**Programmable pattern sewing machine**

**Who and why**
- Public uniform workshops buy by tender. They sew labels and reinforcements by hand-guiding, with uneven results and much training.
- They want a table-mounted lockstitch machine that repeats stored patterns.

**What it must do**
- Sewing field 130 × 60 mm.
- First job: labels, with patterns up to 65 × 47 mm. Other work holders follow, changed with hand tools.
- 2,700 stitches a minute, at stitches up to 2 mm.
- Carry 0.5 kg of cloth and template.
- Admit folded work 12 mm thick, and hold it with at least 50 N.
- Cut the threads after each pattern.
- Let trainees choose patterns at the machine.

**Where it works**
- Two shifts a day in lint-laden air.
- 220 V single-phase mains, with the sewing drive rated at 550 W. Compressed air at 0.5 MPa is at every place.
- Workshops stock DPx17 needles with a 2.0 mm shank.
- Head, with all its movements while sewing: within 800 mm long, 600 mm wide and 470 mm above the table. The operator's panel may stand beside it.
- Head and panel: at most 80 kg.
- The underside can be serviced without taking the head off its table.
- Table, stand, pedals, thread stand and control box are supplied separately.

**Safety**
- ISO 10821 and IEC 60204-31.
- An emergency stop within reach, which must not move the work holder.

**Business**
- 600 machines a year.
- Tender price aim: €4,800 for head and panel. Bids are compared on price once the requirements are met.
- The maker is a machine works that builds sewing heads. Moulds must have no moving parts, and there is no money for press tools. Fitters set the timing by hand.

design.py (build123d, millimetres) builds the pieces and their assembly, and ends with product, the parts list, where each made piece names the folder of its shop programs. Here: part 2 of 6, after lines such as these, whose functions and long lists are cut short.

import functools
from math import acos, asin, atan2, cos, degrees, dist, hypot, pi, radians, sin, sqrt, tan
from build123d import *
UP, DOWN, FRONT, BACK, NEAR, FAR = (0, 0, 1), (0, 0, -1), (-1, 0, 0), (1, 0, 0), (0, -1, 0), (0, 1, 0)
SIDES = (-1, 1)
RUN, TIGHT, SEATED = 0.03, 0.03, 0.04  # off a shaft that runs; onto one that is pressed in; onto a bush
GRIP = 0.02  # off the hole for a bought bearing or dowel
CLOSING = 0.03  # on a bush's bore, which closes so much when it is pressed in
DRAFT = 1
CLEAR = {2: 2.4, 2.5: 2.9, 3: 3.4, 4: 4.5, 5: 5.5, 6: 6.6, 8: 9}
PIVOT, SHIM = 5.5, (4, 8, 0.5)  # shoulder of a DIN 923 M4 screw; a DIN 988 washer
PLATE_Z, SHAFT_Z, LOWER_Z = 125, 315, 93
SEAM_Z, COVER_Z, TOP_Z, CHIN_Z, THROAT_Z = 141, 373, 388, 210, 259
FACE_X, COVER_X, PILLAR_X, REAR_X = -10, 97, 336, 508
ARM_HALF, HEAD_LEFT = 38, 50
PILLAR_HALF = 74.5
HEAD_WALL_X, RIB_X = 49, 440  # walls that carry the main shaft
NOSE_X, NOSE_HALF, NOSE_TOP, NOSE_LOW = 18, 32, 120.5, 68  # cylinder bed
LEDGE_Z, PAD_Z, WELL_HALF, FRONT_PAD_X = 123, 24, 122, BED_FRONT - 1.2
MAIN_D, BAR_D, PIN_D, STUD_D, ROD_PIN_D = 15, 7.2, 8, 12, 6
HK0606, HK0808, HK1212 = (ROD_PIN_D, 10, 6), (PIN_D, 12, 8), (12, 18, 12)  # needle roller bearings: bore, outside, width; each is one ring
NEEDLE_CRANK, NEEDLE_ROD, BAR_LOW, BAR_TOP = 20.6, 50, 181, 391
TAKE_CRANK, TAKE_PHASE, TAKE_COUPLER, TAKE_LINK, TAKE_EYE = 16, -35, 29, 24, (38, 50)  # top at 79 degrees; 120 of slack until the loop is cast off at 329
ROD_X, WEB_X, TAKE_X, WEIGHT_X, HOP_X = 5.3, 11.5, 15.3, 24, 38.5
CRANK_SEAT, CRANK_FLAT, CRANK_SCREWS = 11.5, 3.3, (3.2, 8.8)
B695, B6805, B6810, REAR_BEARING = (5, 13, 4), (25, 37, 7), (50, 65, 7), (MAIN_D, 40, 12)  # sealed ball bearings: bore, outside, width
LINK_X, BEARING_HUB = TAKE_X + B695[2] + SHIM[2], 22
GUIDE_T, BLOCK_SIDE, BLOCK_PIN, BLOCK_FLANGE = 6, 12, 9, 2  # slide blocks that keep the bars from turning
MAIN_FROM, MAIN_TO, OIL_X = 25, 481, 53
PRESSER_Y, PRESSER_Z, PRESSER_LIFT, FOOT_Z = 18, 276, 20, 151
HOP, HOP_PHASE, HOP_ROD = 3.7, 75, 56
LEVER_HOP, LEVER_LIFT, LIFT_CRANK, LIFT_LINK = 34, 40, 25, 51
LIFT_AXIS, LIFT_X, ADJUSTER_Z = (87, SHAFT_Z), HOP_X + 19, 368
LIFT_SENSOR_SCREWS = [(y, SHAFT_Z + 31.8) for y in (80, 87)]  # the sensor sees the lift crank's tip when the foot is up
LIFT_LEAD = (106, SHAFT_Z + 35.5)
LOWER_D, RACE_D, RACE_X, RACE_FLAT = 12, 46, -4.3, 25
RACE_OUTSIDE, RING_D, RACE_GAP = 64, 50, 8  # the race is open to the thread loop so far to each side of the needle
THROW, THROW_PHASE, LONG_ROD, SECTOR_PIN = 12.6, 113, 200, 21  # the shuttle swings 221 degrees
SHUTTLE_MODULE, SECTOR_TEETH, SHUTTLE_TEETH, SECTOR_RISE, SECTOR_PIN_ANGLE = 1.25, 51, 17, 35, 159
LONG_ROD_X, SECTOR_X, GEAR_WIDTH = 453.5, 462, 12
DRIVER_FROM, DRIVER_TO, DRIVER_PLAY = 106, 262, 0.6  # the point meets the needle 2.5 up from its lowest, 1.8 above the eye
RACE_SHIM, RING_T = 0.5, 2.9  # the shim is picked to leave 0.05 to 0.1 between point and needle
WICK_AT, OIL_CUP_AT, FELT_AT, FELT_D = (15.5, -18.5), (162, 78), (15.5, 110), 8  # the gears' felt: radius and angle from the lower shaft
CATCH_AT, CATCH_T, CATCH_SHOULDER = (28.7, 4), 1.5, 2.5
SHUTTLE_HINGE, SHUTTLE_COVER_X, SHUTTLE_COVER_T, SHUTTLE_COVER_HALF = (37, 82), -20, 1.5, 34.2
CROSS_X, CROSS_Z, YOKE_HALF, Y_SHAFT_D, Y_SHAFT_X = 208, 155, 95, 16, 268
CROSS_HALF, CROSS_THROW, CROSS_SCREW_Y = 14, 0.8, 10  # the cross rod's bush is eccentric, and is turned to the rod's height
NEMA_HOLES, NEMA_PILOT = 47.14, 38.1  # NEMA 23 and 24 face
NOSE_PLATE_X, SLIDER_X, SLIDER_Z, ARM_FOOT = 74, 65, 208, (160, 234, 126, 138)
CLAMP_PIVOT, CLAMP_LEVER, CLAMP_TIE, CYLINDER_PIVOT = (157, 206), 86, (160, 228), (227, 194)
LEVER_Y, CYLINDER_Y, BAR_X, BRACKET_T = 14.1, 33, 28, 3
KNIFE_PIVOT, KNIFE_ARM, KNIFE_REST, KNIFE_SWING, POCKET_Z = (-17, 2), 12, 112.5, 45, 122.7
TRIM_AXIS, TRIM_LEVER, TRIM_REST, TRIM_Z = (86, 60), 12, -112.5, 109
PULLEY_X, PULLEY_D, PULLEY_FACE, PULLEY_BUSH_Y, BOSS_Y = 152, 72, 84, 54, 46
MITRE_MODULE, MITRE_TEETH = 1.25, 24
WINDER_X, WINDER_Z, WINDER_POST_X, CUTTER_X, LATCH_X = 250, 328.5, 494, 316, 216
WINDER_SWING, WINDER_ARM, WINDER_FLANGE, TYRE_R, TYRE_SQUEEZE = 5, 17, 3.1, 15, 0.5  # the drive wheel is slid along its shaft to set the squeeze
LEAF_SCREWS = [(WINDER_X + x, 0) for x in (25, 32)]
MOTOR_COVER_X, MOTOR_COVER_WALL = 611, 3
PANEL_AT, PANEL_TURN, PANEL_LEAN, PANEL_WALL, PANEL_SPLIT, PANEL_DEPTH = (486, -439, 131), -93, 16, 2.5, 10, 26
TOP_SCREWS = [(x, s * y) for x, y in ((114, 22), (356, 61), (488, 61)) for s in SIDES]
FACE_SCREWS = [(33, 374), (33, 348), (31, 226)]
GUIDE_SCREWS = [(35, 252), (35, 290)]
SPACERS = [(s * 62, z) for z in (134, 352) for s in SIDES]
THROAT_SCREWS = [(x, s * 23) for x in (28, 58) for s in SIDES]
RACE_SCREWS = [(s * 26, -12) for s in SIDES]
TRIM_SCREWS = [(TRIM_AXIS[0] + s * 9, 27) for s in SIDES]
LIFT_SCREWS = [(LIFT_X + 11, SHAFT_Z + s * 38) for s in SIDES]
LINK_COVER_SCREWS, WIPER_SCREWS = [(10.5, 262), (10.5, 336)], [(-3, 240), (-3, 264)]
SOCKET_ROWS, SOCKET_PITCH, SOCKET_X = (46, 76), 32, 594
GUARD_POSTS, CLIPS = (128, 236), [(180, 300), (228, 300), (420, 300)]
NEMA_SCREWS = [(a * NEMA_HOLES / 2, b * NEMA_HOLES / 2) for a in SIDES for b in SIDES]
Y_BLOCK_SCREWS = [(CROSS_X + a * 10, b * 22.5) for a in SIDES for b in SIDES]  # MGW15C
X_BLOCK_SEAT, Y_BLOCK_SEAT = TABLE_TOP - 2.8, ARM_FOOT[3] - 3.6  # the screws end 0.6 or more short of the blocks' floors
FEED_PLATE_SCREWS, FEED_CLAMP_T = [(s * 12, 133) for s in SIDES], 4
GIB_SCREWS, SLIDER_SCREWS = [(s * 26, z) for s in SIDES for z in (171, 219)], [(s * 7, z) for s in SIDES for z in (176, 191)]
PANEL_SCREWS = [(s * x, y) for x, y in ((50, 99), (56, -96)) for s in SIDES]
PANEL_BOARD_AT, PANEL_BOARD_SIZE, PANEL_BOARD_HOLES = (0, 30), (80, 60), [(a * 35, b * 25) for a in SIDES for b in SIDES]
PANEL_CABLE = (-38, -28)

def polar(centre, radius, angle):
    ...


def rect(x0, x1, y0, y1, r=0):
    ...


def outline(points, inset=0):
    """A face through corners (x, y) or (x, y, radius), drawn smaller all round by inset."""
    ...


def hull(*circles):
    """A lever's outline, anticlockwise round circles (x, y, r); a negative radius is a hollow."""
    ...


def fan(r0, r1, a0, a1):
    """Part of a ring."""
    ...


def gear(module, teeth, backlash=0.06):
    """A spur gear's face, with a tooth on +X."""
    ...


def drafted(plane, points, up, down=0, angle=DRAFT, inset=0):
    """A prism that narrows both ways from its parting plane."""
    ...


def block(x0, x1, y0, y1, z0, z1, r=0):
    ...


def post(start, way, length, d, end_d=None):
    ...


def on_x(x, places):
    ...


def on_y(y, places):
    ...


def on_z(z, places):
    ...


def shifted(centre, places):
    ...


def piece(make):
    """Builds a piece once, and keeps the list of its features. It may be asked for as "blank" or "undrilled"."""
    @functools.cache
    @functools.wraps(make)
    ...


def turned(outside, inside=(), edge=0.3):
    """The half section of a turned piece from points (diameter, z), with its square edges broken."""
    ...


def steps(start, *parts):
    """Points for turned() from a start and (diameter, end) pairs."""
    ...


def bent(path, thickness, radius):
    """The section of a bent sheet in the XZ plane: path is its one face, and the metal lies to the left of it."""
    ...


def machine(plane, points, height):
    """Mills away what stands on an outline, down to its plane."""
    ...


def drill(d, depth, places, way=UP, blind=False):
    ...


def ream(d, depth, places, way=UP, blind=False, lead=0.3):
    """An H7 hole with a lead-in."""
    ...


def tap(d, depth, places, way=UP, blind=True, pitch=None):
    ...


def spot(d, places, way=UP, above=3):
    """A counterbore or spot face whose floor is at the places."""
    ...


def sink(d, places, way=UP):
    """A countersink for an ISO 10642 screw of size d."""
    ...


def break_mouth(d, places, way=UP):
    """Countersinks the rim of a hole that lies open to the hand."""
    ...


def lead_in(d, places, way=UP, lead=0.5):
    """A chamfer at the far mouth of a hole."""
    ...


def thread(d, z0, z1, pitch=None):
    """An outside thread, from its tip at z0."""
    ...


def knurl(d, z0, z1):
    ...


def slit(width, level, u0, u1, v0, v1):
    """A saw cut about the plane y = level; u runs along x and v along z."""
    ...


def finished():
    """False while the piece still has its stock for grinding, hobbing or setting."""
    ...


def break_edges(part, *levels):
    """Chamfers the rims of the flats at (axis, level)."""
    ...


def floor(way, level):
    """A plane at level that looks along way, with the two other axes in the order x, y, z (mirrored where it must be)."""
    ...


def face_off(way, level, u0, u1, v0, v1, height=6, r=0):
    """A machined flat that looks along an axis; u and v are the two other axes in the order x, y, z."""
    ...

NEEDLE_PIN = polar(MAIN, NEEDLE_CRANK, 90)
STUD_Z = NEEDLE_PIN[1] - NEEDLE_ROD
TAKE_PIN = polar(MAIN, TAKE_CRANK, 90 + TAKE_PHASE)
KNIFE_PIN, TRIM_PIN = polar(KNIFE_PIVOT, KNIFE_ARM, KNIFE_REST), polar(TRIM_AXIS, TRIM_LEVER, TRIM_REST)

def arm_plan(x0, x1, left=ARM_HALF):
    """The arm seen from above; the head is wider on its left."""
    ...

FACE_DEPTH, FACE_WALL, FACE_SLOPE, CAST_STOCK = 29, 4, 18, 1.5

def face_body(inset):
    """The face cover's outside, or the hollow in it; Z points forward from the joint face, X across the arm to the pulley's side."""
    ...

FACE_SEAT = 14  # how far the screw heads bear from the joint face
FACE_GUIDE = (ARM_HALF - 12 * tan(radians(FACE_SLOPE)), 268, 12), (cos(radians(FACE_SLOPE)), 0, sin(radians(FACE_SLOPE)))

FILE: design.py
@piece
def make_face_cover():
    shield = [(16, 334, 3), (-36, 334, 3), (-36, 299, 5), (-10, 285, 5), (16, 299, 5)]
    with BuildPart() as part:
        add(face_body(0))
        with BuildPart(mode=Mode.SUBTRACT):
            add(face_body(FACE_WALL))
            add(drafted(Plane.XY.offset(FACE_DEPTH), [(x + (x + 10) / 6, y + (y - 312) / 6, r + 2) for x, y, r in shield], 0, 3 + FACE_WALL, 20), mode=Mode.SUBTRACT)
            add([post((-y, z, -CAST_STOCK), UP, FACE_DEPTH, 10.5, 15) for y, z in FACE_SCREWS], mode=Mode.SUBTRACT)
        add(drafted(Plane.XY.offset(FACE_DEPTH + 1), shield, 0, 4, 35), mode=Mode.SUBTRACT)
        face_off(DOWN, 0, -60, 50, CHIN_Z - 5, TOP_Z + 5)
        seats = [(-y, z, FACE_SEAT) for y, z in FACE_SCREWS]
        spot(8, seats[::2], above=FACE_DEPTH - FACE_SEAT + 0.5)
        spot(10, seats[1:2], above=FACE_DEPTH - FACE_SEAT + 0.5)
        drill(CLEAR[4], FACE_SEAT, seats)
        tap(3, 5, [FACE_GUIDE[0]], FACE_GUIDE[1], blind=False)
    return part.part


LID_H, LID_WALL, LID_SEAT, LEAF_SEAT = 16, 4, 10, 7
LID_Z = COVER_Z + LID_H
WINDER_SCREWS = [(WINDER_X, s * WINDER_ARM) for s in SIDES]
LID_PLAN = [(*p[:2], p[2] if len(p) > 2 else 8.5) for p in arm_plan(COVER_X + 0.3, REAR_X)]


def lid_body(inset):
    """The top cover's outside, or the hollow in it."""
    body = Solid.make_loft([Pos(0, 0, z) * outline(LID_PLAN, inset * 9 / 8 + z * tan(radians(6))).outer_wire() for z in (-CAST_STOCK, LID_H - inset)], ruled=True)
    return body.fillet(2 if inset else 4, body.edges().group_by(Axis.Z)[-1])


@piece
def make_top_cover():
    with BuildPart() as part:
        add(lid_body(0))
        with BuildPart(mode=Mode.SUBTRACT):
            add(lid_body(LID_WALL))
            add([post((x, y, -CAST_STOCK), UP, LID_H, 13, 15) for x, y in TOP_SCREWS], mode=Mode.SUBTRACT)
            add([post((WINDER_X, 0, 8), UP, 6, 44, 46), post((WINDER_POST_X, 0, 6), UP, 8, 16, 18)], mode=Mode.SUBTRACT)
            add(drafted(Plane.XY.offset(LID_H - 2), rect(WINDER_X + 15, LEAF_SCREWS[1][0] + 6, -7, 7, 3), 0, LID_H - 2 - LEAF_SEAT, 8), mode=Mode.SUBTRACT)  # pad for the winder's spring
        face_off(DOWN, 0, COVER_X - 5, REAR_X + 5, -85, 85)
        break_edges(part, (Axis.Z, 0))
        spot(8, on_z(LID_SEAT, TOP_SCREWS), above=LID_H - LID_SEAT + 0.5)
        break_mouth(8, on_z(LID_H, TOP_SCREWS))
        drill(CLEAR[4], LID_SEAT, on_z(LID_SEAT, TOP_SCREWS))
        drill(18, 8, [(WINDER_X, 0, LID_H)])
        tap(4, 8, on_z(LID_H, WINDER_SCREWS), blind=False)
        tap(4, LID_WALL, [(LATCH_X, 0, LID_H)], blind=False)
        tap(3, LID_WALL, [(CUTTER_X, 0, LID_H)], blind=False)
        tap(3, 6.3, on_z(LEAF_SEAT, LEAF_SCREWS), DOWN)
        tap(6, 10, [(WINDER_POST_X, 0, LID_H)], blind=False)
    return part.part


MOTOR_COVER_DEPTH = MOTOR_COVER_X - REAR_X


@functools.cache
def motor_cover_body(inset=0):
    """The motor cover's outside, or the hollow in it; Z points to the rear from the pillar, X to the left."""
    half = PILLAR_HALF + 1
    points = [(-half, 20, 8), (half, 20, 8), (half, 367, 6), (50, 383, 30), (-50, 383, 30), (-half, 367, 6)]
    back = MOTOR_COVER_DEPTH - inset
    with BuildPart() as body:
        add(Solid.make_loft([Pos(0, 0, z) * outline(points, inset + z * tan(radians(DRAFT))).outer_wire() for z in (0.5 - inset, back)], ruled=True))
        extrude(Plane.YZ * outline([(0, back - 9), (92, back - 9), (128, back + 1), (0, back + 1)]), 90, both=True, mode=Mode.SUBTRACT)  # it steps in at the foot
        fillet([e for e in body.edges() if min(v.Z for v in e.vertices()) > 50 and not (e.length > 100 and 30 < e.center().Y < 130 and abs(e.center().X) < 1)], 5 - inset)
    return body.part


def motor_cover_openings():
    """Vents, the window for the plugs, and screw holes."""
    back = Plane.XY.offset(MOTOR_COVER_DEPTH + 1)
    vents = [drafted(back, rect(s * 24 - 20, s * 24 + 20, z - 2.5, z + 2.5, 2), 0, 5, 3) for s in SIDES for z in range(285, 350, 12)]
    window = drafted(back.offset(-9), rect(-63, 63, SOCKET_ROWS[0] - 15, SOCKET_ROWS[1] + 14, 6), 0, 5, 3)
    return [*vents, window, *(post((y, z, MOTOR_COVER_DEPTH + 1), DOWN, 5, 6.2, 5.8) for y, z in SPACERS)]


def motor_cover_notch():
    """The way in for the head's leads and hoses."""
    return drafted(Plane.XY.offset(-1), rect(64, PILLAR_HALF + 4.1, CLIPS[2][1] - 40, CLIPS[2][1] + 4), 24, angle=8)


@piece
def make_motor_cover():
    with BuildPart() as part:
        add(motor_cover_body())
        add(motor_cover_body(MOTOR_COVER_WALL), mode=Mode.SUBTRACT)
        add(motor_cover_openings(), mode=Mode.SUBTRACT)
        add(motor_cover_notch(), mode=Mode.SUBTRACT)
    return part.part


PULLEY_H, PULLEY_FLUTES = 33, 36


@functools.cache
def pulley_body():
    """The hand pulley's outside, with its flutes; Z points out from its rim."""
    with BuildPart() as body:
        add(post((0, 0, 0), UP, PULLEY_H, PULLEY_D + 1, PULLEY_D - 1.5))
        fillet(body.edges().sort_by(Axis.Z)[-1], 2.5)
        with PolarLocations(0, PULLEY_FLUTES):
            add(post((PULLEY_D / 2 + 2.2, 0, 14), (-0.05, 0, 1), PULLEY_H - 12, 5.4, 5.8), mode=Mode.SUBTRACT)
        add(post((0, 0, PULLEY_H - 3), UP, 4, 17, 17.6), mode=Mode.SUBTRACT)
    return body.part


@piece
def make_hand_pulley():
    hub, seat = PULLEY_BUSH_Y + 3.15 - PULLEY_FACE + PULLEY_H, PULLEY_H - 6
    with BuildPart() as part:
        add(pulley_body())
        revolve(Plane.XZ * outline([(0, -1), (PULLEY_D / 2 - 2.4, -1), (PULLEY_D / 2 - 4.4, PULLEY_H - 3, 1.5), (11, PULLEY_H - 3, 1), (10.4, hub), (0, hub)]), Axis.Z, mode=Mode.SUBTRACT)
        with BuildPart(mode=Mode.SUBTRACT):  # D bore
            add(post((0, 0, hub - 1), UP, seat - hub + 1, MAIN_D + 0.45, MAIN_D + 0.03))
            add(drafted(Plane.XY.offset(seat + 0.1), rect(6.02, 12, -10, 10), 0, seat - hub + 2, 0.55), mode=Mode.SUBTRACT)
        add(post((0, 0, seat - 0.1), UP, 3.2, 8.6), mode=Mode.SUBTRACT)
    return part.part


PANEL_SHAPE = [(62, 113, 7), (-62, 113, 7), (-66, -124, 10), (0, -131, 400), (66, -124, 10)]
PANEL_PLACE = Location(PANEL_AT) * Rot(0, 0, PANEL_TURN) * Rot(90 - PANEL_LEAN, 0, 0)
PANEL_FOOT_H, WEDGE_DEPTH, PANEL_BOARD_Z = 7, 112, -20.5
WEDGE_FILLET, BOSS_FILLET = 1.3, 0.7  # in the hollow corners; the wall's other side is rounded one wall more
PANEL_FLOOR = PANEL_FOOT_H + 1.1 * PANEL_WALL * cos(radians(PANEL_LEAN))
SOLE_PLACE = Pos(*PANEL_AT[:2], PANEL_FLOOR) * Rot(0, 0, PANEL_TURN)
SOLE_T, PANEL_BOLTS = 12, [(s * 22, 30) for s in SIDES]  # two M5 bolts come up through the table into a steel sole


def wedge_low(depth):
    """How low the wedge's sole lies, so far behind the panel's face."""
    return (PANEL_FOOT_H - PANEL_AT[2] + depth * sin(radians(PANEL_LEAN))) / cos(radians(PANEL_LEAN))


@functools.cache
def panel_front_body(inset=0):
    with BuildPart() as body:
        add(Solid.make_loft([Pos(0, 0, z) * outline(PANEL_SHAPE, inset + (z + PANEL_SPLIT) / 20).outer_wire() for z in (-PANEL_SPLIT - inset, -inset)], ruled=True))
        fillet(body.edges().group_by(Axis.Z)[-1], 3.5 - inset)
    return body.part


def panel_front_openings():
    return [drafted(Plane.XY.offset(0.5), rect(-50.5, 50.5, -82.5, 82.5, 2), 0, PANEL_WALL + 1, 8), drafted(Plane.XY.offset(0.5), rect(-31, 31, -111.5, -108.5, 1.2), 0, 1.1, 20)]


@piece
def make_panel_front():
    with BuildPart() as part:
        add(panel_front_body())
        add(panel_front_body(PANEL_WALL), mode=Mode.SUBTRACT)
        add([post((x, y, -1), DOWN, PANEL_DEPTH - PANEL_WALL - 1, 6.3, 5.8) for x, y in PANEL_SCREWS])
        add([post((x, y, -PANEL_DEPTH), UP, PANEL_DEPTH - 2.2, 2.45, 2) for x, y in PANEL_SCREWS], mode=Mode.SUBTRACT)
        add(panel_front_openings(), mode=Mode.SUBTRACT)
    return part.part


@functools.cache
def panel_back_body(inset=0):
    """The back shell with the wedge that it stands on."""
    def wedge(depth, half, top):
        return Pos(0, 0, -depth) * outline(rect(-half, half, wedge_low(depth), top, 6), inset * 1.1).outer_wire()

    with BuildPart() as body:
        add(Solid.make_loft([Pos(0, 0, z) * outline(PANEL_SHAPE, inset - (z + PANEL_SPLIT) / 12).outer_wire() for z in (inset - PANEL_SPLIT, inset - PANEL_DEPTH)], ruled=True))
        fillet(body.edges().group_by(Axis.Z)[0], 3.5 - inset)
        add(Solid.make_loft([wedge(PANEL_DEPTH - 4, 50, -50), wedge(WEDGE_DEPTH - inset, 47, wedge_low(WEDGE_DEPTH) + 15)], ruled=True))
        back = body.faces().filter_by(Plane.XY).sort_by(Axis.Z)[1]
        fillet(back.inner_wires()[0].edges(), WEDGE_FILLET + inset)
        fillet(body.edges().group_by(Axis.Z)[0], WEDGE_FILLET + PANEL_WALL - inset)
    return body.part


def panel_back_openings():
    return [post((*p, -PANEL_DEPTH - 1), UP, PANEL_WALL + 1.5, d + 0.1, d) for p, d in [(p, 3.3) for p in PANEL_SCREWS] + [(PANEL_CABLE, 12.2)]]


@piece
def make_panel_back():
    bosses = shifted(PANEL_BOARD_AT, PANEL_BOARD_HOLES)
    with BuildPart() as part:
        add(panel_back_body())
        add(panel_back_body(PANEL_WALL), mode=Mode.SUBTRACT)
        add([post((x, y, 1 - PANEL_DEPTH), UP, PANEL_DEPTH - 1 + PANEL_BOARD_Z + 2, 6.4, 6) for x, y in bosses])
        fillet(part.edges(Select.NEW), BOSS_FILLET)
        add([post((x, y, PANEL_BOARD_Z + 2.5), DOWN, 6, 1.75, 1.6) for x, y in bosses], mode=Mode.SUBTRACT)
        add(panel_back_openings(), mode=Mode.SUBTRACT)
        under = PANEL_PLACE.inverse() * SOLE_PLACE * Pos(0, 0, PANEL_FOOT_H - PANEL_FLOOR)
        drill(CLEAR[5], PANEL_FLOOR - PANEL_FOOT_H + 0.1, [(under * Pos(p)).position for p in PANEL_BOLTS], -Plane(under).z_dir)
    return part.part


@piece
def make_panel_sole():
    with BuildPart() as part:
        extrude(outline(rect(-39, 39, -5, 65, 4)), SOLE_T)
        tap(5, SOLE_T, on_z(0, PANEL_BOLTS), DOWN, blind=False)
    return part.part


ARCH = [(NOSE_PLATE_X + 3, 166), (116, 191, 30), (146, 191, 22), (167, 170, 22), (167, 135)]  # underside of the clamp arm


@piece
def make_clamp_arm():
    x0, x1, z0, z1 = ARM_FOOT
    web = [*((x + 1.5 * (x > 140), z + 2, *r) for x, z, *r in ARCH), (216, 137), (216, 170, 5), (236, 186, 8), (236, 203, 8), (218, 203, 8), (196, 188, 12), (166, 216, 14), (128, 226, 30), (NOSE_PLATE_X + 3, 226)]
    flange = [*ARCH, (173, 135), (173, 172, 28), (148, 196.5, 27), (114.5, 196.5, 35), (NOSE_PLATE_X + 3, 172.5)]
    with BuildPart() as part:
        add(drafted(Plane.XZ, flange, 21, 21))
        extrude(outline([(60, -13), (152, -13), (166, -20), (180, -20), (180, 20), (166, 20), (152, 13), (60, 13)]), 240, mode=Mode.INTERSECT)
        add(drafted(Plane.XZ, web, 6, 6))
        add(drafted(Plane.XZ, rect(NOSE_PLATE_X - CAST_STOCK - 0.5, NOSE_PLATE_X + 6.5, 162.5, 227.5, 1.5), 30, 30))
        add(drafted(Plane.XZ, rect(x0 - CAST_STOCK - 0.5, x1 + CAST_STOCK + 0.5, z0 - CAST_STOCK - 0.5, z1 + 0.5, 1.5), 29, 29))
        for (x, z), d, half in ((CLAMP_PIVOT, 19, LEVER_Y + CAST_STOCK), (CYLINDER_PIVOT, 17, LEVER_Y), ((CROSS_X - CROSS_THROW, CROSS_Z), 29, CROSS_HALF)):
            add([post((x, 0, z), (0, s, 0), half, d + 0.7, d) for s in SIDES])
        face_off(DOWN, z0, x0 - 5, x1 + 5, -35, 35)
        face_off(FRONT, NOSE_PLATE_X, -35, 35, 158, 232)
        face_off(FRONT, x0, -35, 35, z0 - 4, z1 + 2)
        face_off(BACK, x1, -35, 35, z0 - 4, z1 + 2)
        for s in SIDES:  # slots for the levers
            face_off(FRONT, NOSE_PLATE_X + 7, *sorted((s * (LEVER_Y - 0.5), s * (LEVER_Y + 6))), 182, 240, 8, 3)
        ream(18, 2 * CROSS_HALF, [(CROSS_X - CROSS_THROW, -CROSS_HALF, CROSS_Z)], NEAR)
        tap(4, 6.5, [(CROSS_X - CROSS_THROW, s * CROSS_SCREW_Y, CROSS_Z + 14.6) for s in SIDES], blind=False)
        for s in SIDES:
            spot(21, on_y(s * (LEVER_Y - 0.15), [CLAMP_PIVOT]), (0, s, 0), 2)
        ream(PIN_D - GRIP, 28, on_y(0.15 - LEVER_Y, [CLAMP_PIVOT]), NEAR)
        ream(10, 28.2, on_y(-LEVER_Y, [CYLINDER_PIVOT]), NEAR)
        spot(8, on_z(Y_BLOCK_SEAT, Y_BLOCK_SCREWS), above=5.5)
        drill(CLEAR[4], z1 - z0, on_z(z0, Y_BLOCK_SCREWS), DOWN)
        tap(3, 6.5, on_x(NOSE_PLATE_X, GIB_SCREWS), FRONT, blind=False)
        tap(4, 8, on_x(x0, FEED_PLATE_SCREWS), FRONT)
    return part.part


# ---------------------------------------------------------------- main shaft, needle and take-up

MITRE_R, MITRE_BACK, MITRE_PIN = MITRE_MODULE * MITRE_TEETH / 2, 27, 22
SHAFT_FLAT, COUPLING_SCREW, ECCENTRIC_SCREW = MAIN_D / 2 - 1, 9, 7
WEIGHT_T, REAR_SEAT = HOP_X - 0.5 - WEIGHT_X, RIB_X - BEARING_HUB - 2
BAR_FELT = (BAR_D, 11, 5)  # a felt full of grease lies in the top of each bar bush


def bush(bore, outside, length):
    """Of oil-filled bronze. The two bushes of a shaft are sized in line with one mandrel, once they are pressed in."""
    with BuildPart() as part:
        revolve(turned(steps(0, (outside + SEATED, length)), steps(0, (bore + CLOSING, length))), Axis.Z)
    return part.part


@piece
def make_shaft_bush():
    with BuildPart() as part:
        revolve(turned(steps(-2.9, (32, 0), (22 + SEATED, 26.9)), steps(-2.9, (MAIN_D + CLOSING, 26.9))), Axis.Z)
        drill(3, 4.5, [(0, 11, OIL_X - HEAD_WALL_X)], FAR)
    return part.part


@piece
def make_bar_bush():
    with BuildPart() as part:
        revolve(turned(steps(-23, (10, 0), (14 + SEATED, 16)), steps(-23, (BAR_D + CLOSING, 16))), Axis.Z)
        spot(BAR_FELT[1], [(0, 0, 16 - BAR_FELT[2])], above=BAR_FELT[2])
    return part.part


@piece
def make_lower_bush():
    return bush(LOWER_D, 18, 34)


@piece
def make_rack_bush():
    return bush(Y_SHAFT_D, 22, 23)


@piece
def make_main_shaft():
    """It slides through all that it carries. Its flats time the needle crank and the shuttle's eccentric."""
    with BuildPart() as part:
        revolve(turned(steps(0, (MAIN_D - RUN, REAR_SEAT - MAIN_FROM), (MAIN_D - 0.01, MAIN_TO - MAIN_FROM)), edge=0.5), Axis.Z)
        for way, x in ((BACK, WEIGHT_X + WEIGHT_T / 2), (FAR, MAIN_TO - COUPLING_SCREW), (FAR, RIB_X + ECCENTRIC_SCREW), (FRONT, RIB_X + ECCENTRIC_SCREW)):
            face_off(way, sum(way) * SHAFT_FLAT, -9, 9, x - MAIN_FROM - 4.5, x - MAIN_FROM + 4.5, 3)
        ream(4 - GRIP, MAIN_D, [(0, MAIN_D / 2, PULLEY_X + MITRE_PIN - MAIN_FROM)], FAR, lead=0)
    return part.part


@piece
def make_counterweight():
    pin, side, end = polar((0, 0), TAKE_CRANK, 90 + TAKE_PHASE), 20, HOP_X + B6805[2] + 0.5 - WEIGHT_X
    with BuildPart() as part:
        with BuildSketch():
            add(outline([(side, -12), (side, 21, 4), (-5, 21, 10), (-17, 6, 10), (-17, -12)]))
            add(fan(1, 28, 200, 340))
            fillet([v for v in vertices() if v.X in (side, -17) and -8 < v.Y < 0], 3.5)
        extrude(amount=WEIGHT_T)
        for d, top in ((B6805[0] + 2.5, HOP_X - WEIGHT_X), (B6805[0] + 0.01, end)):  # eccentric of the presser's hop, with a shoulder for its bearing
            add(post((*polar((0, 0), HOP, HOP_PHASE), WEIGHT_T), UP, top - WEIGHT_T, d))
        ream(MAIN_D, end, [(0, 0, end)])
        ream(PIN_D, CRANK_SEAT, [(*pin, 0)], DOWN, blind=True)
        tap(6, side - 7, [(side, 0, WEIGHT_T / 2)], BACK, blind=False)
        tap(4, side - pin[0] - 3, [(side, pin[1], z) for z in CRANK_SCREWS], BACK, blind=False)
    return part.part


CRANK_OFFSET = (NEEDLE_PIN[0] - TAKE_PIN[0], NEEDLE_PIN[1] - TAKE_PIN[1])
CRANK_END = WEIGHT_X + CRANK_SEAT - 0.2 - WEB_X


@piece
def make_needle_crank():
    with BuildPart() as part:
        extrude(hull((0, 0, 6), (*CRANK_OFFSET, 6)), TAKE_X - 0.1 - WEB_X)
        add(post((0, 0, 0), UP, CRANK_END, PIN_D))
        add(post((*CRANK_OFFSET, 0), DOWN, WEB_X - ROD_X, ROD_PIN_D))
        add(block(CRANK_FLAT, 5, -4, 4, WEIGHT_X + 1 - WEB_X, CRANK_END), mode=Mode.SUBTRACT)  # flat for the set screws
    return part.part


@piece
def make_needle_rod():
    with BuildPart() as part:
        extrude(hull((0, 0, 7.5), (13, -11.5, -8), (NEEDLE_ROD - 13, -11.5, -8), (NEEDLE_ROD, 0, 7.5), (NEEDLE_ROD - 13, 11.5, -8), (13, 11.5, -8)), 6)
        ream(HK0606[1] - GRIP, 6, [(0, 0, 6), (NEEDLE_ROD, 0, 6)])
    return part.part


STUD_FRONT, STUD_SHOULDER = FACE_X - GUIDE_T - 0.5, FACE_X + BLOCK_FLANGE + 0.2


def bar_stud(*tail):
    with BuildPart() as part:
        revolve(turned(steps(STUD_FRONT, (BLOCK_PIN - RUN, STUD_SHOULDER), (STUD_D, ROD_X - 0.1), *tail)), Axis.Z)
        tap(5, -STUD_FRONT - 2, [(0, 0, STUD_FRONT)], DOWN, blind=False)
        ream(BAR_D, STUD_D, [(0, STUD_D / 2, 0)], FAR, lead=0)
    return part.part


@piece
def make_needle_bar_stud():
    return bar_stud((ROD_PIN_D, WEB_X - 0.2))


@piece
def make_presser_stud():
    return bar_stud((PIN_D, HOP_X - 3.1), (PIVOT - RUN, HOP_X + 0.4))


@piece
def make_slide_block():
    """It runs in the stud guide, and its flange behind it."""
    half = BLOCK_SIDE / 2
    with BuildPart() as part:
        add(block(RUN - half, half - RUN, -half, half, 0, GUIDE_T, 2))
        add(block(-half - 1.5, half + 1.5, -half, half, GUIDE_T, GUIDE_T + BLOCK_FLANGE, 2))
        ream(BLOCK_PIN, GUIDE_T + BLOCK_FLANGE, [(0, 0, 0)], DOWN)
    return part.part


GUIDE_SLOTS = [(0, STUD_Z - 2 * NEEDLE_CRANK - 7, STUD_Z + 7), (PRESSER_Y, PRESSER_Z - PRESSER_LIFT - 12, PRESSER_Z + 8)]


@piece
def make_stud_guide():
    with BuildPart() as part:
        with BuildSketch():
            add(outline(rect(-11, 39.5, 233, 299, 4)))
            for y, z0, z1 in GUIDE_SLOTS:
                add(outline(rect(y - BLOCK_SIDE / 2, y + BLOCK_SIDE / 2, z0, z1, 2.1)), mode=Mode.SUBTRACT)
        extrude(amount=GUIDE_T)
        drill(CLEAR[3], GUIDE_T, on_z(GUIDE_T, GUIDE_SCREWS))
    return part.part


BAR_END, BAR_GUIDE_T = 5, 1.5


@piece
def make_needle_bar():
    with BuildPart() as part:
        revolve(turned(steps(0, (BAR_END - 0.05, BAR_GUIDE_T), (BAR_D - RUN, BAR_TOP - BAR_LOW))), Axis.Z)
        ream(2.02, 10, [(0, 0, 0)], DOWN, blind=True, lead=0)  # shank of a DPx17 needle
        tap(3, 3, [(0, -BAR_D / 2, 4)], NEAR)
    return part.part


@piece
def make_bar_guide():
    """The last eye before the needle; it lays the thread along the needle's groove."""
    with BuildPart() as part:
        extrude(hull((0, 0, 4), (4.8, 0, 2)), BAR_GUIDE_T)
        ream(BAR_END, BAR_GUIDE_T, [(0, 0, BAR_GUIDE_T)], lead=0)
        drill(1.6, BAR_GUIDE_T, [(4.8, 0, BAR_GUIDE_T)])
    return part.part


@piece
def make_take_up_lever():
    eye = TAKE_EYE
    with BuildPart() as part:
        extrude(hull((0, 0, 8), (TAKE_COUPLER, 0, 8.5), (41.5, 20, -8), (*eye, 3), (12, 19, -14)), 3)
        add(post((0, 0, 0), UP, WEIGHT_X - 0.1 - TAKE_X, 16))
        add(post((TAKE_COUPLER, 0, 0), UP, B695[2], 17))
        ream(HK0808[1] - GRIP, WEIGHT_X - 0.1 - TAKE_X, [(0, 0, WEIGHT_X - 0.1 - TAKE_X)])
        ream(B695[1] - GRIP / 2, B695[2], [(TAKE_COUPLER, 0, B695[2])])
        drill(2.2, 3, [(*eye, 3)])
    return part.part


def link(length, thick, far_tapped=True):
    """A flat link with a pivot hole at its origin."""
    with BuildPart() as part:
        extrude(hull((0, 0, 5), (length, 0, 5)), thick)
        ream(PIVOT, thick, [(0, 0, thick)] + [(length, 0, thick)] * (not far_tapped), lead=0)
        if far_tapped:
            tap(4, thick, [(length, 0, thick)], blind=False)
    return part.part


@piece
def make_take_up_link():
    with BuildPart() as part:
        extrude(hull((0, 0, 8.5), (TAKE_LINK, 0, 5.5)), B695[2])
        ream(B695[1] - GRIP / 2, B695[2], [(0, 0, B695[2])])
        tap(5, B695[2], [(TAKE_LINK, 0, B695[2])], blind=False)
    return part.part


LINK_STUD_X = LINK_X + B695[2]


@piece
def make_link_stud():
    seat = HEAD_WALL_X - 2.5 - LINK_STUD_X
    with BuildPart() as part:
        revolve(turned(steps(0, (PIN_D, seat), (STUD_D + TIGHT, seat + 14))), Axis.Z)
        tap(5, 9, [(0, 0, 0)], DOWN)
    return part.part


PULLEY_END = PULLEY_FACE - 6


@piece
def make_pulley_shaft():
    with BuildPart() as part:
        revolve(turned(steps(13, (MAIN_D - RUN, PULLEY_END)), edge=0.5), Axis.Z)
        face_off(BACK, 6, -9, 9, PULLEY_BUSH_Y + 3, PULLEY_END + 2, 3)
        tap(8, 15, [(0, 0, PULLEY_END)])
        ream(4 - GRIP, MAIN_D, [(MAIN_D / 2, 0, MITRE_PIN)], BACK, lead=0)
    return part.part


# ---------------------------------------------------------------- intermediate presser

@piece
def make_hop_rod():
    with BuildPart() as part:
        extrude(hull((0, 0, 21.5), (33, -16, -12), (HOP_ROD, 0, 5.5), (33, 16, -12)), 6)
        ream(B6805[1] - GRIP, 6, [(0, 0, 6)], lead=0)
        tap(4, 6, [(HOP_ROD, 0, 6)], blind=False)
    return part.part


@piece
def make_presser_lever():
    with BuildPart() as part:
        extrude(hull((-LEVER_HOP, 0, 5), (0, 0, 6.5), (LEVER_LIFT, 0, 5), (0, 0, 6.5)), 3)
        ream(PIVOT, 3, [(x, 0, 3) for x in (-LEVER_HOP, 0, LEVER_LIFT)], lead=0)
    return part.part


@piece
def make_lift_link():
    return link(LIFT_LINK, 3)


@piece
def make_lift_crank():
    with BuildPart() as part:
        extrude(hull((0, 0, 9), (LIFT_CRANK, 0, 5)), 10)
        ream(PIN_D, 10, [(0, 0, 10)])
        tap(4, 10, [(LIFT_CRANK, 0, 10)], blind=False)
        tap(4, 6, [(-9, 0, 5)], FRONT, blind=False)
    return part.part


HOOD_AT, HOOD_WIDE, HOOD_HALF, HOOD_DEEP, HOOD_FOOT, HOOD_T = (20, HEAD_LEFT, 298), 71, 62, LIFT_X - 25, 15, 1


@piece
def make_lift_bracket():
    """X points along the arm from the motor's face, Y down, Z out from the head."""
    out = LIFT_AXIS[0] - HEAD_LEFT
    with BuildPart() as part:
        extrude(bent([(-4, out + 30), (-4, 0), (17, 0)], 4, 4), 45, both=True)
        add(block(-4, 0, 40, SHAFT_Z - HOOD_AT[2] + HOOD_HALF - 2, 10, out + 30))  # closes the link cover's back
        with BuildSketch(Plane.YZ), Locations((0, out)):
            Circle(NEMA_PILOT / 2 + 0.15)
        extrude(amount=-4, mode=Mode.SUBTRACT)
        tap(4, 4, on_x(-4, shifted((0, out), NEMA_SCREWS)), FRONT, blind=False)
        tap(3, 4, [(-4, SHAFT_Z - z, y - HEAD_LEFT) for y, z in LIFT_SENSOR_SCREWS], FRONT, blind=False)
        drill(8, 4, [(-4, SHAFT_Z - LIFT_LEAD[1], LIFT_LEAD[0] - HEAD_LEFT)], FRONT)
        drill(CLEAR[5], 4, [(x - LIFT_X, SHAFT_Z - z, 4) for x, z in LIFT_SCREWS])
    return part.part


@piece
def make_link_cover():
    """A hood over the lift crank. Its front wall lies on z = 0; X points out from the head, Y up."""
    edge = 2 * HOOD_T + 0.5  # the flanges end short of the corners
    with BuildPart() as part:
        extrude(bent([(HOOD_T, -HOOD_FOOT), (HOOD_T, 0), (HOOD_WIDE, 0), (HOOD_WIDE, HOOD_DEEP)], HOOD_T, HOOD_T), HOOD_HALF - edge, both=True)
        extrude(Pos(edge, 0, 0) * Rot(0, 0, 90) * bent([(-HOOD_HALF, HOOD_DEEP), (-HOOD_HALF, 0), (HOOD_HALF, 0), (HOOD_HALF, HOOD_DEEP)], HOOD_T, HOOD_T), HOOD_WIDE - 2 * edge, dir=BACK)
        with BuildSketch(Plane.YZ), Locations([(z - HOOD_AT[2], x - HOOD_AT[0]) for x, z in LINK_COVER_SCREWS]):
            Circle(CLEAR[4] / 2)
        extrude(amount=HOOD_T, mode=Mode.SUBTRACT)
    return part.part


FOOT_BOSS = (29, 41)


@piece
def make_presser_bar():
    with BuildPart() as part:
        revolve(turned(steps(0, (BAR_D - RUN, 225))), Axis.Z)
    return part.part


@piece
def make_presser_foot():
    low, high = FOOT_BOSS
    with BuildPart() as part:
        blade = [(-3.5, 0), (3.5, 0), (3.5, 3, 4), (21, low, 2), (27, low, 1), (27, high, 1), (12, high, 1), (12, low - 1, 4), (-1, 5, 3), (-3.5, 5)]
        extrude(Plane.YZ.offset(3.8) * outline(blade), 2.5)
        extrude(Plane.YZ.offset(3.8) * outline(rect(12, 27, low, high, 1)), -9.8)
        extrude(Plane.YZ.offset(3.8) * outline(rect(-3.5, 3.5, 0, 3)), -7.3)
        ream(BAR_D, high - low, [(0, PRESSER_Y, high)])
        drill(2.2, 3, [(0, 0, 0)], DOWN)
        tap(4, 6.5, [(0, 27, (low + high) / 2)], FAR, blind=False)
    return part.part


@piece
def make_presser_adjuster():
    with BuildPart() as part:
        revolve(turned(steps(0, (12, 38), (10.2, 41), (11, 49), (16, 53)), steps(0, (BAR_D + 0.1, 53))), Axis.Z)
        thread(12, 0, 38, 1)
        knurl(16, 49, 53)
    return part.part


@piece
def make_adjuster_nut():
    with BuildPart() as part:
        revolve(turned(steps(0, (19, 6)), edge=0.6), Axis.Z)
        knurl(19, 0, 6)
        tap(12, 6, [(0, 0, 6)], blind=False, pitch=1)
    return part.part


PRESSER_SPRING = dict(wire=1, outer=9.6, active_coils=32, free_length=132, fitted_length=ADJUSTER_Z - PRESSER_Z - STUD_D / 2 + 0.03)
TENSION_SPRING = dict(wire=0.7, outer=8.5, active_coils=5, free_length=13, fitted_length=9)


def coil(wire, outer, fitted_length, **rest):
    with BuildPart() as part:
        revolve(turned(steps(0, (outer, fitted_length)), steps(0, (outer - 2 * wire, fitted_length)), 0), Axis.Z)
    return part.part


@piece
def make_presser_spring():
    return coil(**PRESSER_SPRING)


# ---------------------------------------------------------------- shuttle drive

ECCENTRIC_HUB, ROD_LIP, ECCENTRIC_FLANGE = (-16, 10.5, -10.5, 17), 1, 1
BALANCE_R, BALANCE_HUB_R, BALANCE_FLARE, BALANCE_T = 44, 23, 30, 11
COUPLING_ROOM, KEY_NOTCH, KEY_NOTCH_DEEP = 36, 10, 6

@piece
def make_eccentric():
    """Two screws hold it on two flats of the shaft. Its hub passes through the rod's bearing.
    A weight round the coupling, opposite the throw, balances the eccentric and the rod's big end."""
    centre, hub = polar((0, 0), THROW, THROW_PHASE), LONG_ROD_X + ROD_LIP - RIB_X
    x0, x1, y0, y1 = ECCENTRIC_HUB
    back, apex = hub + B6810[2] + ECCENTRIC_FLANGE, polar((0, 0), BALANCE_HUB_R / sin(radians(BALANCE_FLARE)), THROW_PHASE)
    with BuildPart() as part:
        extrude(outline([(x0, y0, 7), (x1, y0, 10.4), (x1, y1, 7), (x0, y1, 12)]), hub)
        add(post((*centre, hub), UP, B6810[2], B6810[0] + 0.01))
        add(post((*centre, hub + B6810[2]), UP, ECCENTRIC_FLANGE, B6810[0] + 3))
        with BuildSketch(Plane.XY.offset(back)):
            add(outline([(*apex, BALANCE_HUB_R), *(polar(apex, 3 * BALANCE_R, THROW_PHASE + 180 + s * BALANCE_FLARE) for s in SIDES)]))
            Circle(BALANCE_R, mode=Mode.INTERSECT)
            fillet(vertices().sort_by_distance((0, 0, 0))[-2:], 4)
        extrude(amount=BALANCE_T)
        spot(COUPLING_ROOM, [(0, 0, back)], above=BALANCE_T)
        face_off(UP, back + BALANCE_T - KEY_NOTCH_DEEP, -KEY_NOTCH / 2, KEY_NOTCH / 2, COUPLING_ROOM / 2 - 5, BALANCE_HUB_R + 5, KEY_NOTCH_DEEP)  # way to the coupling's screw
        ream(MAIN_D, back, [(0, 0, 0)], DOWN)
        lead_in(MAIN_D, [(0, 0, back)])
        tap(6, -x0 - 6, [(x0, 0, ECCENTRIC_SCREW)], FRONT, blind=False)
        tap(6, y1 - 6, [(0, y1, ECCENTRIC_SCREW)], FAR, blind=False)
    return part.part


@piece
def make_long_rod():
    with BuildPart() as part:
        with BuildSketch():
            add(hull((0, 0, 36.5), (57, -34.5, -30), (LONG_ROD - 17, -18.5, -14), (LONG_ROD, 0, 9), (LONG_ROD - 17, 18.5, -14), (57, 34.5, -30)))
            Circle(B6810[1] / 2 - 1, mode=Mode.SUBTRACT)
        extrude(amount=ROD_LIP + B6810[2])
        ream(B6810[1] - 0.03, B6810[2], [(0, 0, ROD_LIP + B6810[2])], lead=0)  # N7, against a lip
        ream(HK0808[1] - GRIP, 8, [(LONG_ROD, 0, 8)])
    return part.part


@piece
def make_sector():
    pin, span = polar((0, 0), SECTOR_PIN, SECTOR_PIN_ANGLE), 7.5 * 360 / SECTOR_TEETH
    tip = SHUTTLE_MODULE * (SECTOR_TEETH / 2 + 1)
    with BuildPart() as part:
        with BuildSketch():
            add(hull((0, 0, 12), (*pin, 7.5)))
            add(fan(5, tip, -span, span))
            fillet([v for v in vertices() if v.X > 0 and abs(hypot(v.X, v.Y) - 12) < 0.01], 5)
            if finished():
                add(gear(SHUTTLE_MODULE, SECTOR_TEETH), mode=Mode.INTERSECT)
        extrude(amount=GEAR_WIDTH)
        ream(HK1212[1] - GRIP, GEAR_WIDTH, [(0, 0, GEAR_WIDTH)])
        ream(PIN_D, GEAR_WIDTH, [(*pin, GEAR_WIDTH)], lead=0)
    return part.part


@piece
def make_sector_stud():
    with BuildPart() as part:
        revolve(turned(steps(-3.3, (LOWER_D, -1.25), (9, -0.1), (LOWER_D, GEAR_WIDTH + 0.1), (17, GEAR_WIDTH + 2.5), (LOWER_D + TIGHT, GEAR_WIDTH + 28))), Axis.Z)
    return part.part


@piece
def make_rock_pin():
    seat = SECTOR_X - LONG_ROD_X
    with BuildPart() as part:
        revolve(turned(steps(-2.6, (PIN_D, -1.1), (6, -0.1), (PIN_D, seat), (PIN_D + TIGHT, seat + GEAR_WIDTH - 0.5))), Axis.Z)
    return part.part


def pinion(module, teeth, width, hub, bore, backlash=0.06):
    """Teeth on z = 0, and a hub as long above them."""
    with BuildPart() as part:
        revolve(turned(steps(0, (module * (teeth + 2), width), (hub, 2 * width)), steps(0, (bore, 2 * width))), Axis.Z)
        if finished():
            extrude(gear(module, teeth, backlash), 2 * width, mode=Mode.INTERSECT)
        if bore == LOWER_D:
            ream(4, hub, [(0, hub / 2, 1.5 * width)], FAR, lead=0)
        else:
            tap(4, 5.5, [(hub / 2, 0, 1.5 * width)], BACK, blind=False)
            tap(4, 5.5, [(0, hub / 2, 1.5 * width)], FAR, blind=False)
    return part.part


@piece
def make_shuttle_pinion():
    return pinion(SHUTTLE_MODULE, SHUTTLE_TEETH, GEAR_WIDTH, 17.8, LOWER_D)


DRIVER_X, LOWER_BUSH_X, DRIVER_ARM = 1.5, 12.2, (DRIVER_FROM + 48, DRIVER_FROM + 108)
DRIVER_SCREW, DRIVER_LUG, DRIVER_SLIT = (10.3, (DRIVER_X + LOWER_BUSH_X) / 2), (15, -9, 7), 1  # the lug: its end, its foot and its top


@piece
def make_lower_shaft():
    with BuildPart() as part:
        revolve(turned(steps(0, (LOWER_D - RUN, REAR_X - DRIVER_X)), edge=0.5), Axis.Z)
        ream(4 - GRIP, LOWER_D, [(0, LOWER_D / 2, SECTOR_X - GEAR_WIDTH / 2 - DRIVER_X)], FAR, lead=0)
    return part.part


@piece
def make_thrust_collar():
    with BuildPart() as part:
        revolve(turned(steps(0, (19, 9)), steps(0, (LOWER_D, 9))), Axis.Z)
        tap(4, 4.5, [(9.5, 0, 4.5)], BACK, blind=False)
    return part.part


@piece
def make_shuttle_driver():
    """Z is the machine's x, so that the needle lies at 0. Its slit hub is clamped where the point meets the needle."""
    back, (end, foot, top), (x, z) = LOWER_BUSH_X - 0.1, DRIVER_LUG, DRIVER_SCREW
    with BuildPart() as part:
        extrude(Plane.XY.offset(-4) * fan(15.5, 20.5, DRIVER_FROM, DRIVER_TO), 3.2)  # horns
        extrude(Plane.XY.offset(-0.8) * fan(15.5, 20.5, *DRIVER_ARM), DRIVER_X + 0.8)
        with BuildSketch(Plane.XY.offset(DRIVER_X)):
            add(outline([(-9, foot, 8.9), (end, foot, 1.5), (end, top, 1), (4.8, top, 2.1), (2.5, 9, 3), (-9, 9, 8.9)]))
            add(fan(5, 20.5, *DRIVER_ARM))
            fillet([v for v in vertices() if v.X < -7 and hypot(v.X, v.Y) < 9.5], 2.5)
        extrude(amount=back - DRIVER_X)
        ream(LOWER_D, back - DRIVER_X, [(0, 0, back)])
        drill(CLEAR[5], top, [(x, top, z)], FAR, blind=True)
        tap(5, -foot, [(x, 0, z)], FAR, blind=False)
        slit(DRIVER_SLIT, 0, 0, end + 1, 0, back + 1)
    return part.part


RACE_BACK, RACE_PILOT, RACE_FRONT = NOSE_X - RACE_SHIM, 18.1, RACE_X - RING_T + 0.1  # the ring stands 0.1 proud, so that the catches press on it
CATCHES = [(s * CATCH_AT[0], CATCH_AT[1]) for s in SIDES]


@piece
def make_shuttle_race():
    with BuildPart() as part:
        revolve(turned(steps(RACE_FRONT, (RACE_OUTSIDE, RACE_BACK)), steps(RACE_FRONT, (RING_D + 0.3, RACE_X), (RACE_D + 0.06, -0.6), (43, LOWER_BUSH_X + 0.3), (RACE_PILOT, RACE_BACK))), Axis.Z)
        face_off(FAR, RACE_FLAT, -22, 22, RACE_FRONT - 2, NOSE_X + 2, 8)
        machine(floor(FAR, 15), [(-RACE_GAP, 2 - RACE_FRONT), (RACE_GAP, 2 - RACE_FRONT), (RACE_GAP, -2, 1), (13.5, -2, 2.1), (13.5, -11.5, 2.1), (-RACE_GAP, -11.5, 2.1)], RACE_FLAT - 15)  # way for needle, loop and the driver's key
        drill(CLEAR[3], RACE_BACK - RACE_FRONT, on_z(RACE_BACK, RACE_SCREWS))
        drill(3, RACE_BACK - RACE_FRONT, on_z(RACE_BACK, [WICK_AT]))  # the wick wipes the shuttle's rim
        tap(3, 6, on_z(RACE_FRONT, CATCHES), DOWN)
    return part.part


@piece
def make_race_shim():
    """Open at the top: it drops out when the race's two screws are drawn."""
    wick, low = WICK_AT
    half = [(17, -25, 3), (30, -18, 2), (30, 10, 4), (24, 19, 2), (wick + 2, 19, 2), (wick + 2, low - 2, 2)]
    with BuildPart() as part:
        with BuildSketch():
            add(outline(half + [(-x, y, *r) for x, y, *r in half[::-1]]))
            with Locations(RACE_SCREWS):
                Circle(CLEAR[3] / 2, mode=Mode.SUBTRACT)
        extrude(amount=RACE_SHIM)
    return part.part


RING_GAP, RING_RELIEF = 2.6, 1.3


@piece
def make_race_ring():
    """Open at the top: its horns stand in the race's gap, and the thread slips between them and the bobbin case's finger."""
    thick = RING_T if finished() else 3
    with BuildPart() as part:
        with BuildSketch():
            Circle(RING_D / 2)
            add(outline(rect(0.15 - RACE_GAP, RACE_GAP - 0.15, 20, RACE_FLAT + 0.5, 0.5)))
            Circle(21, mode=Mode.SUBTRACT)
            add(outline(rect(-RING_GAP, RING_GAP, 18, 30)), mode=Mode.SUBTRACT)
        extrude(amount=thick)
        face_off(UP, RING_T - RING_RELIEF, -RACE_GAP, RACE_GAP, 17, 28, RING_RELIEF + 0.1)  # the loop's front leg passes between horns and shuttle
    return part.part


@piece
def make_ring_catch():
    """Its nose lies over the ring, and a thumb on its tail turns it off."""
    with BuildPart() as part:
        with BuildSketch():
            add(hull((0, 0, 3.5), (-5, 0, 2)))
            add(hull((0, 0, 3.5), (0, 10, 2.2)))
        extrude(amount=CATCH_T)
        ream(4, CATCH_T, [(0, 0, CATCH_T)], lead=0)
    return part.part


SHUTTLE_COVER_Z = (NOSE_LOW, LOWER_Z + RACE_FLAT)


@piece
def make_shuttle_cover():
    """Z points back from its front, Y up. Shut, its cheeks meet the work plate; it swings down and tucks under the cylinder bed."""
    (x, z), (low, high), half = SHUTTLE_HINGE, SHUTTLE_COVER_Z, SHUTTLE_COVER_HALF
    pivot = x - SHUTTLE_COVER_X
    cheek = [(low, -1), (high, -1), (high, 6), (LEDGE_Z, 7, 1), (LEDGE_Z, 15, 2), (z + 8, pivot + 8, 8), (z - 8, pivot + 8, 7), (low, 24, 20)]
    with BuildPart() as part:
        extrude(bent([(-half, pivot + 9), (-half, 0), (half, 0), (half, pivot + 9)], SHUTTLE_COVER_T, SHUTTLE_COVER_T), LEDGE_Z + 1, dir=FAR)
        with BuildSketch(Plane.YZ):
            add(outline(cheek))
            with Locations((z, pivot)):
                Circle(PIVOT / 2 + 0.1, mode=Mode.SUBTRACT)
        extrude(amount=half + 1, both=True, mode=Mode.INTERSECT)
    return part.part


SHUTTLE_COVER_REACH = dist(SHUTTLE_HINGE, (SHUTTLE_COVER_X + SHUTTLE_COVER_T, SHUTTLE_COVER_Z[0]))
SHUTTLE_COVER_SWING = 180 - 2 * degrees(asin((SHUTTLE_HINGE[1] - NOSE_LOW) / SHUTTLE_COVER_REACH))


# ---------------------------------------------------------------- throat plate and trimmer

THROAT_END, THROAT_HALF, KNIFE_SCREWS, KNIFE_Z = 68, 28, [(2, -17), (8.5, -17)], POCKET_Z - 1.52


def throat_outline(grow):
    return outline([(-38 - grow, -THROAT_HALF - grow, THROAT_HALF + grow - 0.5), (THROAT_END, -THROAT_HALF - grow, 3), (THROAT_END, THROAT_HALF + grow, 3), (-38 - grow, THROAT_HALF + grow, THROAT_HALF + grow - 0.5)])


@piece
def make_throat_plate():
    with BuildPart() as part:
        extrude(Plane.XY.offset(NOSE_TOP) * throat_outline(3), LEDGE_Z - NOSE_TOP)
        extrude(Plane.XY.offset(LEDGE_Z) * throat_outline(0), PLATE_Z - LEDGE_Z)
        extrude(Plane.XY.offset(NOSE_TOP) * outline([(-28, -5, 6), (-6, -22, 4), (13, -22, 4), (13, 22, 5), (-17, 22, 8), (-28, 15, 6)]), POCKET_Z - NOSE_TOP, mode=Mode.SUBTRACT)
        add(block(5, 80, 8, 19, NOSE_TOP, NOSE_TOP + 0.9), mode=Mode.SUBTRACT)
        ream(7, PLATE_Z - POCKET_Z, [(0, 0, PLATE_Z)], lead=0)
        drill(CLEAR[3], PLATE_Z - NOSE_TOP, on_z(PLATE_Z, THROAT_SCREWS))
        sink(3, on_z(PLATE_Z, THROAT_SCREWS))
        tap(3, PLATE_Z - POCKET_Z, [(*KNIFE_PIVOT, PLATE_Z)], blind=False)
        tap(2, PLATE_Z - POCKET_Z, on_z(PLATE_Z, KNIFE_SCREWS), blind=False)
    return part.part


@piece
def make_needle_hole_guide():
    with BuildPart() as part:
        revolve(turned(steps(0, (7 + TIGHT, PLATE_Z - POCKET_Z)), steps(0, (2, PLATE_Z - POCKET_Z))), Axis.Z)
    return part.part


SPREADER_R, NOTCH_R, HEEL_R = 16.3, 14, 11.8


@piece
def make_moving_knife():
    """Its point enters the needle loop, and turns the leg that goes to the needle aside. The other leg and the bobbin thread
    slide into its notch, and are sheared on the fixed knife. Its heel lies under that knife all the time, as in shears."""
    pin, stock = polar((0, 0), KNIFE_ARM, KNIFE_REST), 0 if finished() else 0.1
    blade = [(HEEL_R, -42, 1), (HEEL_R + 0.6, -20, 8), (HEEL_R, 4, 3), (NOTCH_R, 17, 0.5), (SPREADER_R, 4, 0), (18, 22, 6), (18, 52, 4)]
    with BuildPart() as part:
        extrude(Plane.XY.offset(-stock) * outline([(-4.5, -5, 4), *((*polar((0, 0), r, a), corner) for r, a, corner in blade), (pin[0] - 5.5, pin[1] + 4, 3)]), 1 + 2 * stock)
        ream(4, 1 + 2 * stock, [(0, 0, 1 + stock)], lead=0)
        ream(3, 1 + 2 * stock, [(*pin, 1 + stock)], lead=0)
    return part.part


EDGE_Y, EDGE_X, BEVEL = -4, (-9.5, -2.8), 25  # the edge ends short of the leg that is spared
KNIFE_KINK, KNIFE_SET = -14, 2  # the blade is set down so many degrees, and springs on the moving knife
EDGE_DROP = (EDGE_Y - KNIFE_KINK) * tan(radians(KNIFE_SET))


@piece
def make_fixed_knife():
    """X points to its edge, as the machine's y does."""
    blade = [*((x, EDGE_Y) for x in EDGE_X), (12, KNIFE_KINK + 1), (12, -20.5, 2), (-2, -20.5, 1), (-2, KNIFE_KINK + 1)]
    with BuildPart() as part:
        extrude(bent([(-21, 0), (KNIFE_KINK, 0), (EDGE_Y, -EDGE_DROP)], 0.5, 2), 15, both=True)
        with BuildSketch():
            add(outline([(y, -x, *r) for x, y, *r in blade]))
            with Locations([(y, -x) for x, y in KNIFE_SCREWS]):
                Circle(CLEAR[2] / 2, mode=Mode.SUBTRACT)
        extrude(amount=2, both=True, mode=Mode.INTERSECT)
        if finished():  # the bevel
            extrude(Plane.XZ * outline([(EDGE_Y, -EDGE_DROP), (EDGE_Y, 1 - EDGE_DROP), (EDGE_Y - 1 / tan(radians(BEVEL)), 1 - EDGE_DROP)]), 15, both=True, mode=Mode.SUBTRACT)
    return part.part


@piece
def make_knife_pin():
    """Its end is peened over the moving knife."""
    end = [(2.97, 1), (3.8, 1.3)] if finished() else [(2.97, 1.49)]
    with BuildPart() as part:
        revolve(turned(steps(-2, (5.5, -1.35), (4 - 0.05, 0), *end), edge=0.1), Axis.Z)
    return part.part


@piece
def make_knife_link():
    """Cranked round the throat plate; drawn as it stands, with the knife's pin at the origin."""
    x, y = TRIM_PIN[0] - KNIFE_PIN[0], TRIM_PIN[1] - KNIFE_PIN[1]
    with BuildPart() as part:
        extrude(outline([(-3.6, -3.5, 3.4), (x + 3.5, -3.5, 8), (x + 3.5, y + 3.6, 3.4), (x - 3.5, y + 3.6, 3.4), (x - 3.5, 3.5, 4), (-3.6, 3.5, 3.4)]), 1.2)
        ream(4, 1.2, [(0, 0, 1.2), (x, y, 1.2)], lead=0)
    return part.part


SWING_Z = KNIFE_Z - 1.4


@piece
def make_swing_lever():
    with BuildPart() as part:
        extrude(hull((0, 0, 7.5), (TRIM_LEVER, 0, 4)), -6)
        ream(6, 6, [(0, 0, -6)], DOWN)
        tap(3, 6, [(TRIM_LEVER, 0, 0)], blind=False)
        tap(3, 5.5, [(-7.5, 0, -3)], FRONT, blind=False)
    return part.part


@piece
def make_solenoid_plate():
    with BuildPart() as part:
        with BuildSketch():
            add(outline([(-16, -39, 4), (16, -39, 4), (24, -8, 10), (24, 14, 10), (-24, 14, 10), (-24, -8, 10)]))
            Circle(5, mode=Mode.SUBTRACT)
            with Locations([(s * 17, 0) for s in SIDES] + [(x - TRIM_AXIS[0], y - TRIM_AXIS[1]) for x, y in TRIM_SCREWS]):
                Circle(CLEAR[4] / 2, mode=Mode.SUBTRACT)
        extrude(amount=3)
    return part.part
